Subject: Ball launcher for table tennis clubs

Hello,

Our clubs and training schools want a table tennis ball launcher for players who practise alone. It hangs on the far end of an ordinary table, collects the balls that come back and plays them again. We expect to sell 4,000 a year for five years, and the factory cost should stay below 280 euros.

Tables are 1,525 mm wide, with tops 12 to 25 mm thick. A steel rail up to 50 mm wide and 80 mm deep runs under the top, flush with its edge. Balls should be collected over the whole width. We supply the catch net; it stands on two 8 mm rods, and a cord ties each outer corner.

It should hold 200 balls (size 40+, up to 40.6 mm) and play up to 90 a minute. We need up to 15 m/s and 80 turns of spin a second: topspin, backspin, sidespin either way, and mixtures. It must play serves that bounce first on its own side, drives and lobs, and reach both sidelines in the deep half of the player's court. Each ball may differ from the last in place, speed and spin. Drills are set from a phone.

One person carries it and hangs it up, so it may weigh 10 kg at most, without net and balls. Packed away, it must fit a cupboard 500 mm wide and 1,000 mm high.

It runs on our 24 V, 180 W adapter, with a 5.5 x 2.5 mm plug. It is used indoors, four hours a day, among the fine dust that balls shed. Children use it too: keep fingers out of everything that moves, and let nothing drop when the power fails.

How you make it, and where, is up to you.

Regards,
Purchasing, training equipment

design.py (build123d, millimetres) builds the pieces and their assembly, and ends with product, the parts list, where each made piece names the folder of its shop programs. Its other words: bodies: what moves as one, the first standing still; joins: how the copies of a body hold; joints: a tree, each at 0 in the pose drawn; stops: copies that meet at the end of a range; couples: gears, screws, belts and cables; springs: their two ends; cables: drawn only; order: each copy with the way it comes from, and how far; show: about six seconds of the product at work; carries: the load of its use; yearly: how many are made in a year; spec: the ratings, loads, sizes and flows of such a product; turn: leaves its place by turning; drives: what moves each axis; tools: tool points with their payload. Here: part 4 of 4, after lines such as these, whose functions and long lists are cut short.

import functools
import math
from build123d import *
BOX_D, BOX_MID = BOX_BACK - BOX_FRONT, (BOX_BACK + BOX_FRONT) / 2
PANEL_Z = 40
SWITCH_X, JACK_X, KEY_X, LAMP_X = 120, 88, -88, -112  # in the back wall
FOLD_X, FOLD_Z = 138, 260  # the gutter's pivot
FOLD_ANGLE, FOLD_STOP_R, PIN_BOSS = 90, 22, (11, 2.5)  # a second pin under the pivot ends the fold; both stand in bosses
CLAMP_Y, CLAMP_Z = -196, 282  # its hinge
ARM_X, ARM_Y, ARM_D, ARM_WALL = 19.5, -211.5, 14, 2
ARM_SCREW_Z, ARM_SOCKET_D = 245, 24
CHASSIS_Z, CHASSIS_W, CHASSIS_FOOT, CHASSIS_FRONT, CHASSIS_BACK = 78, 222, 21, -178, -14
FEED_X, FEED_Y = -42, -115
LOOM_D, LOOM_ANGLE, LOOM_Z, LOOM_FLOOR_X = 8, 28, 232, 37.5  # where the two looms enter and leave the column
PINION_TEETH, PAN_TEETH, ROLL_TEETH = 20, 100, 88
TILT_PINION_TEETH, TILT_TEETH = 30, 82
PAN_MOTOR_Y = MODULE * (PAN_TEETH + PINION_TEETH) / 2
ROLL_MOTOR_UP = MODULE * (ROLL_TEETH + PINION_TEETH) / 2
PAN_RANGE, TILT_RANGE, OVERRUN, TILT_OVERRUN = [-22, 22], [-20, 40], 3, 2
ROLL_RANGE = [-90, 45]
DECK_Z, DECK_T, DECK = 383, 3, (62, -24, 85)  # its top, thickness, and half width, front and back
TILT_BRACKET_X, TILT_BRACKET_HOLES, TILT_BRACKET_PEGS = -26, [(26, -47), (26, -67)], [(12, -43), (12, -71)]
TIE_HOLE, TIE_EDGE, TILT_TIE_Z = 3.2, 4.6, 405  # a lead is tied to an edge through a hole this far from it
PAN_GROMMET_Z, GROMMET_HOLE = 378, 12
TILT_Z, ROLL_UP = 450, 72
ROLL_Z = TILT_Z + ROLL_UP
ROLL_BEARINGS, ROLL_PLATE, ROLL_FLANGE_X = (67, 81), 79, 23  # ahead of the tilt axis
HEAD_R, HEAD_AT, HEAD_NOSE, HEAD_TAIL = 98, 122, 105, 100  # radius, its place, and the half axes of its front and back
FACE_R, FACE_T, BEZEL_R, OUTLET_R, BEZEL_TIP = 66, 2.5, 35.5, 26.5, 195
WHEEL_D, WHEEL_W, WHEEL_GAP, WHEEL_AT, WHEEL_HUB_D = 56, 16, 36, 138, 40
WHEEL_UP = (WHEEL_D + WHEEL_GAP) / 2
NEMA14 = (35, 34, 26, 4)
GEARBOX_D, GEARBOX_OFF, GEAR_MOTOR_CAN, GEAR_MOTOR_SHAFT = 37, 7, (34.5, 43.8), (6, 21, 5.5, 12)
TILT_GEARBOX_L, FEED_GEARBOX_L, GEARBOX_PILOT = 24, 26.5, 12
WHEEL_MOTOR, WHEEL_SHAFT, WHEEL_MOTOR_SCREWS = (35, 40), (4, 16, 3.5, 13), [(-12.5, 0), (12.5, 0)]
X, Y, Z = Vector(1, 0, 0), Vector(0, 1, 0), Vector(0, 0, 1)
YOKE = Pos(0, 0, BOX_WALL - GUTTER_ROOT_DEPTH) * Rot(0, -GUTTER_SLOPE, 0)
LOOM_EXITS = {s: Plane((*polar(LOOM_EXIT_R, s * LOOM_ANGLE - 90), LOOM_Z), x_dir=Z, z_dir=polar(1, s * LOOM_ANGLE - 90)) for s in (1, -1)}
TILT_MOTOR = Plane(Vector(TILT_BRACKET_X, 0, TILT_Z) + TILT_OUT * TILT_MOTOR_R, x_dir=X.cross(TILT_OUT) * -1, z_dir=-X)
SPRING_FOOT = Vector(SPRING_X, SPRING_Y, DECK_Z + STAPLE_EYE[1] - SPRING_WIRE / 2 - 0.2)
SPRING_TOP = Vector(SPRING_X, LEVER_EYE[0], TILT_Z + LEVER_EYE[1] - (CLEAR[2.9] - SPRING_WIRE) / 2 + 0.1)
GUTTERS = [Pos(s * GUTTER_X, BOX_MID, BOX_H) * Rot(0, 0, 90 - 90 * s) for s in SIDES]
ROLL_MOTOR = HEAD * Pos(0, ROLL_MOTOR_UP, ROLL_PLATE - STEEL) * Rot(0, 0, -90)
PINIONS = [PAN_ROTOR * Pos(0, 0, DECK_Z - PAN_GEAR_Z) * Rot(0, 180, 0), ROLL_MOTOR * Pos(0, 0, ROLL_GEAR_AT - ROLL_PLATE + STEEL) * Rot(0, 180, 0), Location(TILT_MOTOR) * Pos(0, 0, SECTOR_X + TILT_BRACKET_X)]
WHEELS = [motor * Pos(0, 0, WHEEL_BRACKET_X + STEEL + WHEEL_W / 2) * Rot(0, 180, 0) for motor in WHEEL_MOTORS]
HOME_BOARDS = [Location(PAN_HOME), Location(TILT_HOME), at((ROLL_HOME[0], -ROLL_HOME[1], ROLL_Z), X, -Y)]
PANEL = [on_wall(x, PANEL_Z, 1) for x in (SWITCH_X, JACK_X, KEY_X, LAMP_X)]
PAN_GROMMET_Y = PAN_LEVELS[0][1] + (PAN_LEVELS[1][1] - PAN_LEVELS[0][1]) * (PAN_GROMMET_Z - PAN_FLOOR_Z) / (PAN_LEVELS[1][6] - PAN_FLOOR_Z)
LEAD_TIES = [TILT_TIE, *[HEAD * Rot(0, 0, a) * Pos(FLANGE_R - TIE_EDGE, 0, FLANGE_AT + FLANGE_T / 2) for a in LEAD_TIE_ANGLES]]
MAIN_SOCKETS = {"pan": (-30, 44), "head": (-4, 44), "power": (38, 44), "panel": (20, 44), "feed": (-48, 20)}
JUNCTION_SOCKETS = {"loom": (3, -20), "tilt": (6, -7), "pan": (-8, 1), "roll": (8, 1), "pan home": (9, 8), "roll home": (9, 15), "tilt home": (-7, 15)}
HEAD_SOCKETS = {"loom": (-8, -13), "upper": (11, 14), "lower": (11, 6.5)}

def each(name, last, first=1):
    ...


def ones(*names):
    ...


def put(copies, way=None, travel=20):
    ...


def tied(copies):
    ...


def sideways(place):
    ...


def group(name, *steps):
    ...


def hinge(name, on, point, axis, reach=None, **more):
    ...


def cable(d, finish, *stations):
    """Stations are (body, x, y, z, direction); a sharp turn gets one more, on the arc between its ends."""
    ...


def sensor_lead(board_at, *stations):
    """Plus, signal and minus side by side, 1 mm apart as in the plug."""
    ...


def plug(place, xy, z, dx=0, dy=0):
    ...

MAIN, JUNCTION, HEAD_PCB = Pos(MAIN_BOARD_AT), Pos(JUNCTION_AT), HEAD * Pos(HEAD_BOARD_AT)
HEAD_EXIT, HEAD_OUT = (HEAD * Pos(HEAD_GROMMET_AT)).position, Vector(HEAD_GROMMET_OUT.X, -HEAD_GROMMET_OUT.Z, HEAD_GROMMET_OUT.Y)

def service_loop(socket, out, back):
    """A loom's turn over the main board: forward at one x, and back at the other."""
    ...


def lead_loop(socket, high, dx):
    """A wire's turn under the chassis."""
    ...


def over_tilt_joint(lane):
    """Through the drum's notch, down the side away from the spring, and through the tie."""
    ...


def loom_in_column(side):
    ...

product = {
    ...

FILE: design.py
    "bodies": {
        "frame": [],
        "feed": ones("Feed motor shaft", "Feed hub", "Feed hub screw", "Feed wheel", "Feed cap", "Feed cap screw") + each("Stirring spring", 3),
        "pan": ones("Pan frame", "Pan motor", "Junction board", "Tilt motor bracket", "Tilt motor", "Pan shell right", "Pan shell left", "Grommet", "Balance spring", "Lead tie") + ["Cable tie-3"] + each("Cheek nut", 4) + each("Pan seam screw", 2) + each("Bearing outer ring", 2) + each("Pan motor screw", 4) + each("Home board", 2) + each("Home board screw", 2)
        + each("Junction screw", 2) + each("Tilt motor screw", 3) + each("Cheek", 2) + each("Deck screw", 6) + each("Tilt pin", 2) + each("Tilt pin screw", 2) + each("Pivot inner ring", 2) + each("Pan shell screw", 4) + each("Ear cap", 2),
        "pan rotor": ones("Pan motor shaft", "Pinion", "Pinion screw"),
        "tilt": ones("Elbow right", "Elbow left", "Tilt sector", "Spring lever", "Roll motor bracket", "Roll bracket pin", "Roll motor", "Neck right", "Neck left") + each("Lever screw", 2) + ["Magnet-2", "Home board-3", "Home board screw-3"] + each("Pivot outer ring", 2) + each("Bearing outer ring", 4, 3)
        + each("Elbow screw", 4) + each("Sector screw", 3) + each("Roll bracket screw", 2) + each("Roll motor screw", 4) + each("Neck screw", 4),
        "tilt rotor": ones("Tilt motor shaft", "Tilt pinion") + ["Pinion screw-3"],
        "roll": ones("Wheel carrier", "Bearing spacer", "Ball", "Roll gear", "Ball spring", "Ball spring screw", "Head board", "Muzzle", "Bezel", "Face ring", "Head shell right", "Head shell left") + ["Magnet-3", "Circlip-2", "Split grommet-3", "Cable tie-4"] + each("Lead tie", 4, 2) + each("Bracket nut", 6) + each("Bearing inner ring", 4, 3) + each("Gear screw", 8, 5)
        + each("Wheel bracket", 2) + each("Wheel bracket screw", 4) + each("Wheel motor", 2) + each("Wheel motor screw", 4) + each("Head board screw", 2) + each("Face mark", 2) + each("Head shell screw", 2) + each("Head seam screw", 4),
        "roll rotor": ["Roll motor shaft-1", "Pinion-2", "Pinion screw-2"],
        **{f"{name} wheel": [f"{piece}-{k}" for piece in ("Wheel motor shaft", "Wheel hub", "Hub screw", "Tyre")] for k, name in ((1, "upper"), (2, "lower"))},
        **{f"{name} gutter": [f"Gutter-{k}", f"Gutter yoke-{k}", f"Tip fitting-{k}", *each("Yoke nut", 4 * k, 4 * k - 3), *each("Yoke screw", 4 * k, 4 * k - 3), *each("Tip screw", 2 * k, 2 * k - 1)] for k, name in ((1, "right"), (2, "left"))},
        "clamp": ones("Clamp bracket", "Disc cover", "Disc pad") + each("Disc screw", 2) + each("Arm screw", 2),
        **{f"{name} arm": [f"Arm-{k}", f"Arm cap-{k}"] for k, name in ((1, "right"), (2, "left"))},
    },
    "joins": [
        *[[nut, "Chassis-1", "press"] for nut in each("Clinch nut", 6)],
        *[[nut, f"Gutter yoke-{1 + k // 4}", "press"] for k, nut in enumerate(each("Yoke nut", 8))],
        *[[tie, "Wheel carrier-1" if k else "Tilt motor bracket-1", "tie"] for k, tie in enumerate(each("Lead tie", 4))],
        *[[f"Split grommet-{k}", wall, "snap"] for k, wall in enumerate(("Column-1", "Column-1", "Head shell right-1"), 1)],
        ["Roll bracket pin-1", "Roll motor bracket-1", "press"], ["Roll bracket pin-1", "Elbow right-1", "press"],
        *[[nut, f"Cheek-{k}", "press"] for nut, k in zip(each("Cheek nut", 4), (1, 1, 2, 2))],
        *[[nut, f"Wheel bracket-{k}", "press"] for nut, k in zip(each("Bracket nut", 6), (1, 1, 2, 2, 1, 1))],
        *[[spring, "Feed cap-1", "press"] for spring in each("Stirring spring", 3)],
        *[[f"E-clip-{k}", f"Hinge pin-{k}", "snap"] for k in range(1, 11)],
        *[[f"Bearing inner ring-{k}", "Column cap-1" if k < 3 else "Wheel carrier-1", "press"] for k in range(1, 5)],
        *[join for k, side in ((1, "right"), (2, "left")) for join in (
            [f"Table pad-{k}", "Box-1", "glue"], [f"Arm cap-{k}", f"Arm-{k}", "press"], [f"Tyre-{k}", f"Wheel hub-{k}", "glue"], [f"Face mark-{k}", "Face ring-1", "glue"], [f"Ear cap-{k}", f"Pan shell {side}-1", "snap"],
            [f"Bearing outer ring-{k}", "Pan frame-1", "press"], [f"Pivot outer ring-{k}", f"Elbow {side}-1", "press"])],
        ["Feed wheel-1", "Feed hub-1", "press"], ["Circlip-1", "Column cap-1", "snap"], ["Circlip-2", "Wheel carrier-1", "snap"],
        ["Pan gear-1", "Magnet-1", "stake"], ["Tilt sector-1", "Magnet-2", "stake"], ["Roll gear-1", "Magnet-3", "stake"],
        ["Column strip-1", "Column-1", "glue"], ["Bezel-1", "Face ring-1", "glue"], ["Chassis grommet-1", "Chassis-1", "snap"], ["Chassis grommet-2", "Chassis-1", "snap"], ["Disc pad-1", "Clamp bracket-1", "glue"], ["Power switch-1", "Box-1", "snap"], ["Ball-1", "Wheel carrier-1", "rests"],
    ],
    "joints": [
        hinge("pan", "frame", (0, 0, DECK_Z), Z, PAN_RANGE),
        hinge("tilt", "pan", (0, 0, TILT_Z), -X, TILT_RANGE),
        hinge("roll", "tilt", (0, -HEAD_AT, ROLL_Z), -Y, ROLL_RANGE),
        hinge("upper wheel", "roll", (0, -WHEEL_AT, ROLL_Z + WHEEL_UP), -X),
        hinge("lower wheel", "roll", (0, -WHEEL_AT, ROLL_Z - WHEEL_UP), X),
        hinge("feed", "frame", (FEED_X, FEED_Y, CHASSIS_Z), Z),
        hinge("pan rotor", "pan", (0, PAN_MOTOR_Y, DECK_Z), Z),
        hinge("tilt rotor", "pan", TILT_MOTOR.origin, -X),
        hinge("roll rotor", "tilt", (0, -ROLL_PLATE, ROLL_Z + ROLL_MOTOR_UP), -Y),
        *[hinge(f"{name} gutter", "frame", (s * FOLD_X, BOX_MID, FOLD_Z), Y * -s, [0, FOLD_ANGLE], holds_by=[f"Friction washer-{2 * k - 1}", f"Gutter yoke-{k}"]) for k, s, name in ((1, 1, "right"), (2, -1, "left"))],
        hinge("clamp", "frame", (0, CLAMP_Y, CLAMP_Z), -X, [0, 90], holds_by="hand"),
        # An arm swings out under the table, or back flat against the box for carrying, and is lowered to suit the table's thickness.
        *[hinge(f"{name} arm", "clamp", (s * ARM_X, ARM_Y, ARM_SCREW_Z), -Z, {"slide": [0, 25], "turn": sorted((-20 * s, 55 * s))}, type="turn-slide", comes_out=True, holds_by=[f"Arm screw-{k}", f"Arm-{k}"]) for k, s, name in ((1, 1, "right"), (2, -1, "left"))],
    ],
    "stops": [
        *[{"joint": f"{name} gutter", "at": end, "between": pair} for k, name in ((1, "right"), (2, "left")) for end, pair in ((0, [f"Gutter-{k}", "Box-1"]), (FOLD_ANGLE, [f"Gutter yoke-{k}", f"Hinge pin-{5 + 2 * k}"]))],
        *[{"joint": "clamp", "at": end, "between": ["Clamp bracket-1", "Clamp mount-1"]} for end in (0, 90)],
    ],
    "springs": [{"copy": "Balance spring-1", "from": ["pan", list(SPRING_FOOT)], "to": ["tilt", list(SPRING_TOP)]}],
    "couples": [
        {"follows": "pan rotor", "drive": "pan", "ratio": PAN_TEETH / PINION_TEETH, "between": ["Pinion-1", "Pan gear-1"]},
        {"follows": "tilt rotor", "drive": "tilt", "ratio": -TILT_TEETH / TILT_PINION_TEETH, "between": ["Tilt pinion-1", "Tilt sector-1"]},
        {"follows": "roll rotor", "drive": "roll", "ratio": -ROLL_TEETH / PINION_TEETH, "between": ["Pinion-2", "Roll gear-1"]},
    ],
    # Steppers are rated at half of their holding torque, and gear motors at their steady torque; peaks are set by the drivers' current limits.
    # Panning 0.025 kg m2 from end to end in 0.66 s takes 0.18 N m. The steppers run in microsteps on S-curves, and are zeroed anew whenever they pass their home switch.
    "drives": [
        {"joint": "pan", "by": ones("Pan motor", "Pan motor shaft"), "rated": 0.35, "peak": 0.65, "speed": 140},
        {"joint": "tilt", "by": ones("Tilt motor", "Tilt motor shaft"), "rated": 1.75, "peak": 4.5, "speed": 108},
        {"joint": "roll", "by": ones("Roll motor", "Roll motor shaft"), "rated": 0.39, "peak": 0.75, "speed": 300},
        {"joint": "upper wheel", "by": ["Wheel motor-1", "Wheel motor shaft-1"], "rated": 0.04, "peak": 0.05, "speed": 60000},
        {"joint": "lower wheel", "by": ["Wheel motor-2", "Wheel motor shaft-2"], "rated": 0.04, "peak": 0.05, "speed": 60000},
        {"joint": "feed", "by": ones("Feed motor", "Feed motor shaft"), "rated": 0.7, "peak": 1.1, "speed": 150},
    ],
    "tools": [{"on": "Bezel-1", "at": [0, -BEZEL_TIP, ROLL_Z], "payload_kg": 0.0027}],
    # Rails: 24 V, 7.5 A from an outside adapter, by the power socket, the power switch (which cuts every drive) and an 8 A fuse; 3.3 V, 1 A from the main board's converter. All peaks together draw 7.4 A.
    # Feed motor (0.4 A): bridge U3, and its encoder: the controller U1, by the feed lead. Pairing key and lamp: the controller, by the panel leads. Bluetooth Low Energy module, on the main board: the 3.3 V rail and the controller.
    # Pan and roll steppers (1 and 0.8 A a phase in a move, 30% of that at rest; 0.65 A from the rail for both): microstepping drivers U6 and U5; tilt motor (0.8 A): bridge U4; its encoder and three home switches: the controller. All by the pan loom and the junction board.
    # Wheel motors (2.7 A each at their drivers' limit, each by a 3 A fuse, core and plug of its own; speed, direction and tacho lines) and the ball sensor: the controller, by the head loom and the head board, which pulls both speed lines low.
    # The looms are threaded with their plugs on. Every lead to the main board has a service loop, so that the hatch hangs 150 under the box to be plugged.
    "cables": [
        cable(LOOM_D, "#cfc9c4 rubber", *service_loop("pan", 36, -13), ("frame", -13, -75, 41, (-0.1, 1, 0)), ("frame", -33, -27, 38, (-0.35, 1, 0.05)), *loom_in_column(-1), ("frame", -39, -113, LOOM_Z + 37, (0.15, -0.55, 1)), ("pan", -17, -122, PAN_GROMMET_Z - 42, (0.35, 0.3, 1)), ("pan", 0, PAN_GROMMET_Y - 3, PAN_GROMMET_Z, Y),
              ("pan", 0, PAN_GROMMET_Y + 6, PAN_GROMMET_Z, Y), ("pan", 24.5, -35.5, 384, (1, 0, 0.25)), ("pan", 30, -35.5, 385.5, (1, 0, 0.3)), ("pan", 54.5, -10.5, 393, Y), ("pan", *plug(JUNCTION, JUNCTION_SOCKETS["loom"], 6, dy=-5), (-0.2, 1, 0))),
        cable(LOOM_D, "#cfc9c4 rubber", *service_loop("head", 49, 99), ("frame", 95, -78, 40, (-0.3, 1, -0.1)), ("frame", 46, -27, 38, (-0.45, 1, 0.05)), *loom_in_column(1),
              ("frame", 88, -80, LOOM_Z, X), ("frame", 136, -128, LOOM_Z, -Y), ("frame", 88, -176, LOOM_Z, -X), ("frame", 56, -172, LOOM_Z + 4, (-1, 0.3, 0.3)), ("frame", 24, -152, LOOM_Z + 55, Z), ("roll", *(HEAD_EXIT + HEAD_OUT * 45), -HEAD_OUT + Z * 0.3),
              ("roll", *(HEAD_EXIT + HEAD_OUT * 3), -HEAD_OUT), ("roll", *(HEAD_EXIT - HEAD_OUT * 10), -HEAD_OUT), ("roll", *plug(HEAD_PCB, HEAD_SOCKETS["loom"], 6, dy=-5), (0.35, 0.3, 1))),
        cable(2, "red plastic", ("frame", *plug(PANEL[1], (2, 0), -18), -Y), ("frame", JACK_X + 8, -12.2, PANEL_Z, X), ("frame", SWITCH_X - 10, -11.8, PANEL_Z, X), ("frame", *plug(PANEL[0], (-3.5, 0), -17), Y)),
        cable(2, "red plastic", ("frame", *plug(PANEL[0], (3.5, 0), -17), -Y), ("frame", SWITCH_X + 3.5, -11.8, 47, Z), ("frame", 114, -11.5, 57, -X), ("frame", 100, -13, 60, (-1, -0.4, 0.3)), *lead_loop("power", 12, 2)),
        cable(2, "black plastic", ("frame", *plug(PANEL[1], (-2, 0), -18), -Y), *lead_loop("power", 12, -2)),
        *[cable(1.4, ("red plastic", "black plastic")[k % 2], ("frame", *plug(PANEL[2 + k // 2], (2 - 4 * (k % 2), 0), -16), (0.6 * (k // 2), -1, 0)), ("frame", -66, -40 - 2.4 * k, 60, (1, -0.1, 0.1)), ("frame", 30, -44 - 2 * k, 68, X), *lead_loop("panel", 8, 3 - 2 * k)) for k in range(4)],
        cable(3.5, "black plastic", ("frame", FEED_X - GEARBOX_OFF + 17.3, FEED_Y, 16, X), ("frame", -20.5, -115, 28, Z), ("frame", -23, -132, 66, -Y), ("frame", -23, -156, 66, -Y), ("frame", -11, -168, 66, X), ("frame", 1, -156, 66, Y), ("frame", 0, -118, 64, Y), ("frame", -1, -102, 48, -Z), ("frame", *plug(MAIN, MAIN_SOCKETS["feed"], 8), -Z)),
        cable(3, "black plastic", ("pan", 0, PAN_MOTOR_Y + 24, DECK_Z + 17, Y), ("pan", 16, 96, 406, X), ("pan", 33, 79, 402, (0.2, -1, 0)), ("pan", *plug(JUNCTION, JUNCTION_SOCKETS["pan"], 8), (0, -0.6, -1))),
        cable(3, "black plastic", ("pan", TILT_BRACKET_X + TILT_GEARBOX_L + GEAR_MOTOR_CAN[1], 56, 424, X), ("pan", 54, 55, 412, -Z), ("pan", *plug(JUNCTION, JUNCTION_SOCKETS["tilt"], 8), -Z)),
        *sensor_lead(HOME_BOARDS[0], ("pan", *plug(HOME_BOARDS[0], (-13, 0), 3), (0.8, -0.6, 0)), ("pan", 54, 19, 372.5, (1, 0.9, -0.1)), ("pan", 67, 38, 378, (0.4, 1, 0.6)), ("pan", 70, 50, 395, (0, 0.6, 1)), ("pan", 62, 64, 408, (-1, 0.4, 0)), ("pan", *plug(JUNCTION, JUNCTION_SOCKETS["pan home"], 8), -Z)),
        *sensor_lead(HOME_BOARDS[1], ("pan", *plug(HOME_BOARDS[1], (-13, 0), 3), -Z), ("pan", -45, 38, 404, (0, 0.6, -1)), ("pan", -40, 76, 397, (0.6, 1, 0)), ("pan", 0, 95, 395, X), ("pan", 34, 88, 400, (0.6, -1, 0.5)), ("pan", *plug(JUNCTION, JUNCTION_SOCKETS["tilt home"], 8), (0.2, -0.5, -1))),
        cable(3, "black plastic", ("tilt", *plug(ROLL_MOTOR, (0, -NEMA14[0] / 2 - 3), 2.5 - NEMA14[1]), -X), ("tilt", -31, -39, 565, (-0.1, 0.5, -1)), ("tilt", -30, -18, 535, (0.1, 0.7, -1)), *over_tilt_joint(0), ("pan", -39, 42, 391, (-0.6, 1, -0.1)), ("pan", -38, 76, 391, (0.4, 1, 0)), ("pan", -12, 90, 390, X),
              ("pan", 28, 90, 391, X), ("pan", 46, 78, 402, (0.4, -1, 0.5)), ("pan", 51, 68, 404.5, (0.3, -1, -0.1)), ("pan", *plug(JUNCTION, JUNCTION_SOCKETS["roll"], 8), -Z)),
        *sensor_lead(HOME_BOARDS[2], ("tilt", *plug(HOME_BOARDS[2], (-13, 0), 3), Y), ("tilt", 33, -15, 512, (-0.3, 1, -0.3)), ("tilt", 0, 24, 507, -X), ("tilt", -23, 12, 502, (-1, -0.6, -1)), *over_tilt_joint(1), ("pan", -41, 38, 389, (-0.6, 1, -0.1)), ("pan", -42, 78, 389, (0.4, 1, 0)), ("pan", -12, 94.5, 389, X), ("pan", 34, 94, 390, (1, -0.2, 0.2)), ("pan", 54, 83, 403, -Y), ("pan", *plug(JUNCTION, JUNCTION_SOCKETS["roll home"], 8), -Z)),
        cable(3, "black plastic", ("roll", *plug(HEAD_PCB, HEAD_SOCKETS["upper"], 11), -Y), ("roll", 53, -WHEEL_AT, ROLL_Z + WHEEL_UP - WHEEL_MOTOR[0] / 2, Z)),
        cable(3, "black plastic", ("roll", *plug(HEAD_PCB, HEAD_SOCKETS["lower"], 11), -Y), ("roll", 68, -134, ROLL_Z - 9, (1, 0, -0.9)), ("roll", 77, -119, ROLL_Z - 22, (0, 1, -0.6)), ("roll", 67, -105, ROLL_Z - 33, (-1, 0.2, -0.3)), *[("roll", *plug(tie, (TIE_EDGE + 2.2, 0), 0), -sideways(tie)) for tie in LEAD_TIES[1:]],
              ("roll", -42, -104.5, ROLL_Z - 56, (-1, -0.2, 0.6)), ("roll", -58, -111, ROLL_Z - 36, (-0.3, -0.2, 1)), ("roll", -58, -124, ROLL_Z - 17, (0.3, -1, 0.1)), ("roll", -53, -WHEEL_AT, ROLL_Z - WHEEL_UP + WHEEL_MOTOR[0] / 2, -Z)),
    ],
    "order": [
        group("feed cap", put("Feed cap-1"), put(each("Stirring spring", 3), Z)),
        group("hatch", put("Hatch-1"), put("Main board-1", Z), put(each("Main board screw", 4), Z)),
        group("riser", put("Riser left-1"), put("Riser right-1", X), put(each("Riser screw", 5), X)),
        group("column", put("Column-1"), {"put": ["Column strip-1"], "path": [[0, 25, 0], [0, 0, 110]]}, *[put(f"Split grommet-{k}", face.z_dir) for k, face in enumerate(LOOM_EXITS.values(), 1)]),
        group("pan gear", put("Pan gear-1"), put("Magnet-1", Z)),
        group(
            "feeder", put("Chassis-1"), put(each("Clinch nut", 6), Z), put(each("Chassis grommet", 2), Z), put(each("Cable tie", 2), -Z), put("Clamp mount-1", -Y), put(each("Mount screw", 4), Y), put(ones("Feed motor", "Feed motor shaft"), -Z, 30), put(each("Feed motor screw", 3), Z),
            put("Feed track-1", Z, 40), put(each("Track screw", 3), -Z), put("Feed hub-1", Z, 50), put("Feed hub screw-1", -X, 70), put("Feed wheel-1", Z, 40), put("@feed cap", Z, 30), put("Feed cap screw-1", Z, 70),
            put("@riser", Z, 60), put("Funnel-1", Z, 260), put(each("Funnel screw", 3), Z), put("@column", Z, 290), put(each("Column screw", 4), -Z),
            put("Column cap-1", Z), put(each("Cap screw", 4), Z), put("@pan gear", Z, 90), put(each("Gear screw", 4), Z),
        ),
        group(
            "pan frame", put("Pan frame-1"), put(ones("Bearing inner ring", "Bearing outer ring"), -Z), put(["Bearing inner ring-2", "Bearing outer ring-2"], Z), put(ones("Pan motor", "Pan motor shaft"), Z, 30), put(each("Pan motor screw", 4), -Z),
            put("Pinion-1", -Z), put("Pinion screw-1", Y, 30), put("Home board-1", -Z), put("Home board screw-1", -Z), put("Junction board-1", Z), put(each("Junction screw", 2), Z),
        ),
        group("tilt drive", put("Tilt motor bracket-1"), put(ones("Tilt motor", "Tilt motor shaft"), X, 30), put(each("Tilt motor screw", 3), -X), put("Tilt pinion-1", -X), put("Pinion screw-3", sideways(PINIONS[2])), tied(["Lead tie-1"])),
        *[step for k, s in ((1, 1), (2, -1)) for step in (
            group(f"wheel {k}", put(f"Wheel hub-{k}"), put(f"Tyre-{k}", X * -s)),
            group(f"wheel drive {k}", put(f"Wheel bracket-{k}"), put(each("Bracket nut", 2 * k, 2 * k - 1), -Y), *[put(each("Bracket nut", 6, 5), -X)] * (k == 1), put([f"Wheel motor-{k}", f"Wheel motor shaft-{k}"], X * s), put(each("Wheel motor screw", 2 * k, 2 * k - 1), X * -s), put(f"@wheel {k}", X * -s), put(f"Hub screw-{k}", sideways(WHEELS[k - 1]))),
            group(f"cheek {k}", put(f"Cheek-{k}"), put(each("Cheek nut", 2 * k, 2 * k - 1), X * -s), put(f"Tilt pin-{k}", X * -s), put(f"Tilt pin screw-{k}", X * s)),
        )],
        group("roll gear", put("Roll gear-1"), put("Magnet-3", Y)),

        group(
            "carrier", put("Wheel carrier-1"), put("Head board-1", -Y, 60), put(each("Head board screw", 2), -Y), put("@wheel drive 1", -Y, 70), put("@wheel drive 2", -Y, 70), put(each("Wheel bracket screw", 4), Y), put("Ball spring-1", -Y, 70), put("Ball spring screw-1", -Y),
            put("@roll gear", Y, 45), put(each("Gear screw", 8, 5), Y), put(["Bearing inner ring-4", "Bearing outer ring-4"], Y, 30), put("Bearing spacer-1", Y), put(["Bearing inner ring-3", "Bearing outer ring-3"], Y), put("Circlip-2", Y), put("Muzzle-1", -Y), tied(each("Lead tie", 4, 2)), put("Ball-1", Y, 80),
        ),
        group("roll drive", put("Roll motor bracket-1"), put(ones("Roll motor", "Roll motor shaft"), Y, 70), put(each("Roll motor screw", 4), -Y), put("Pinion-2", -Y), put("Pinion screw-2", X, 30)),
        group("sector", put("Tilt sector-1"), put("Magnet-2", -X)),
        group(
            "launcher", put("@carrier"), put("Elbow left-1", -X, 70), put("Elbow right-1", X, 70), put(each("Elbow screw", 4), X), put(ones("Pivot inner ring", "Pivot outer ring"), X), put(["Pivot inner ring-2", "Pivot outer ring-2"], -X),
            put("@sector", -X), put(each("Sector screw", 3), -X), put("Spring lever-1", X), put(each("Lever screw", 2), X), put("@roll drive", Z, 60), put("Roll bracket pin-1", X), put(each("Roll bracket screw", 2), X), put("Home board-3", X), put("Home board screw-3", X),
        ),
        group("left pan shell", put("Pan shell left-1"), put("Home board-2", X, 60), put("Home board screw-2", X)),
        group("face", put("Face ring-1"), put(each("Face mark", 2), Y), put("Bezel-1", Y)),
        group("right head shell", put("Head shell right-1"), put("Split grommet-3", HEAD_OUT), put("Cable tie-4", -HEAD_OUT)),
        *[step for k, up in ((k, (place * YOKE * Pos(Z)).position - (place * YOKE).position) for k, place in enumerate(GUTTERS, 1)) for step in (
            group(f"yoke {k}", put(f"Gutter yoke-{k}"), put(each("Yoke nut", 4 * k, 4 * k - 3), up)),
            group(f"gutter {k}", put(f"Gutter-{k}"), put(f"@yoke {k}", Z, 60), put(each("Yoke screw", 4 * k, 4 * k - 3), -up), put(f"Tip fitting-{k}", Z), put(each("Tip screw", 2 * k, 2 * k - 1), -Z)),
        )],
        group("clamp", put("Clamp bracket-1"), put("Disc cover-1", Z), put(each("Disc screw", 2), -Z), put("Disc pad-1", -Z, 50)),
        *[group(f"arm {k}", put(f"Arm-{k}"), put(f"Arm cap-{k}", Z, 30)) for k in (1, 2)],
        put("Box-1"), put(ones("Power switch", "Power socket", "Pairing key", "Lamp"), Y, 25), put(ones("Socket nut", "Key nut", "Lamp nut"), -Y),
        put("@feeder", Z, 280), put(each("Foot screw", 8), -Z), put("@hatch", -Z, 30), put(each("Hatch screw", 4), -Z),
        put("@pan frame", Z, 90), put("Circlip-1", Z, 55), put("@tilt drive", Z, 70), put(each("Deck screw", 6, 5), Z),
        {"put": ["@launcher"], "path": [[0, -4.4, 2.4], [0, 0, 100]]}, put("@cheek 1", X, 30), put("@cheek 2", -X, 30), put(each("Deck screw", 4), Z), put("Balance spring-1", X, 40),
        put("@left pan shell", -X, 100), put("Grommet-1", X, 70), put("Cable tie-3", X, 70), put("Pan shell right-1", X, 100), put(each("Pan shell screw", 2), X), put(each("Pan shell screw", 4, 3), -X), put("Pan seam screw-1", X, 70), put("Pan seam screw-2", -X, 70), put("Ear cap-1", X), put("Ear cap-2", -X),
        put("Neck right-1", X, 100), put("Neck left-1", -X, 100), put(each("Neck screw", 2), X, 60), put(each("Neck screw", 4, 3), -X, 60),
        put("@face", -Y), put("@right head shell", X, 110), put(each("Head shell screw", 2), X, 60), put("Head shell left-1", -X, 110), put(each("Head seam screw", 4), X, 60),
        put("@gutter 1", Z, 80), put("@gutter 2", Z, 80), put(each("Friction washer", 4), Z), put([f"Hinge pin-{k}" for k in (1, 3, 7, 9)], -Y), put([f"Hinge pin-{k}" for k in (2, 4, 8, 10)], Y),
        put("@clamp", -Y, 50), put("Hinge pin-5", X), put("Hinge pin-6", -X), put(each("E-clip", 6), Z), put(each("E-clip", 8, 7), -X), put(each("E-clip", 10, 9), X),
        put("@arm 1", -Z, 50), put("@arm 2", -Z, 50), put(each("Arm screw", 2), -Y), put(each("Table pad", 2), -Y),
    ],
    "show": [
        {"move": {"upper wheel": 1440, "lower wheel": 720, "feed": 72, "tilt": 8}, "seconds": 1},
        {"move": {"upper wheel": 3600, "lower wheel": 1800, "feed": 144, "pan": 22, "roll": -90}, "seconds": 1.2},
        {"move": {"upper wheel": 5040, "lower wheel": 3960, "feed": 216, "pan": -22, "tilt": 35, "roll": -45}, "seconds": 1.4},
        {"move": {"upper wheel": 6480, "lower wheel": 6120, "feed": 288, "pan": 10, "tilt": -18, "roll": 45}, "seconds": 1.4},
        {"move": {"upper wheel": 7920, "lower wheel": 6840, "feed": 360, "pan": 0, "tilt": 0, "roll": 0}, "seconds": 1},
    ],
    "carries": [{"on": each("Gutter", 2), "newtons": 4}, {"on": ["Funnel-1"], "newtons": 4}],
    "spec": {"size": [1593, None, 620], "grams": 9040, "volts": 24, "watts": 180},
}
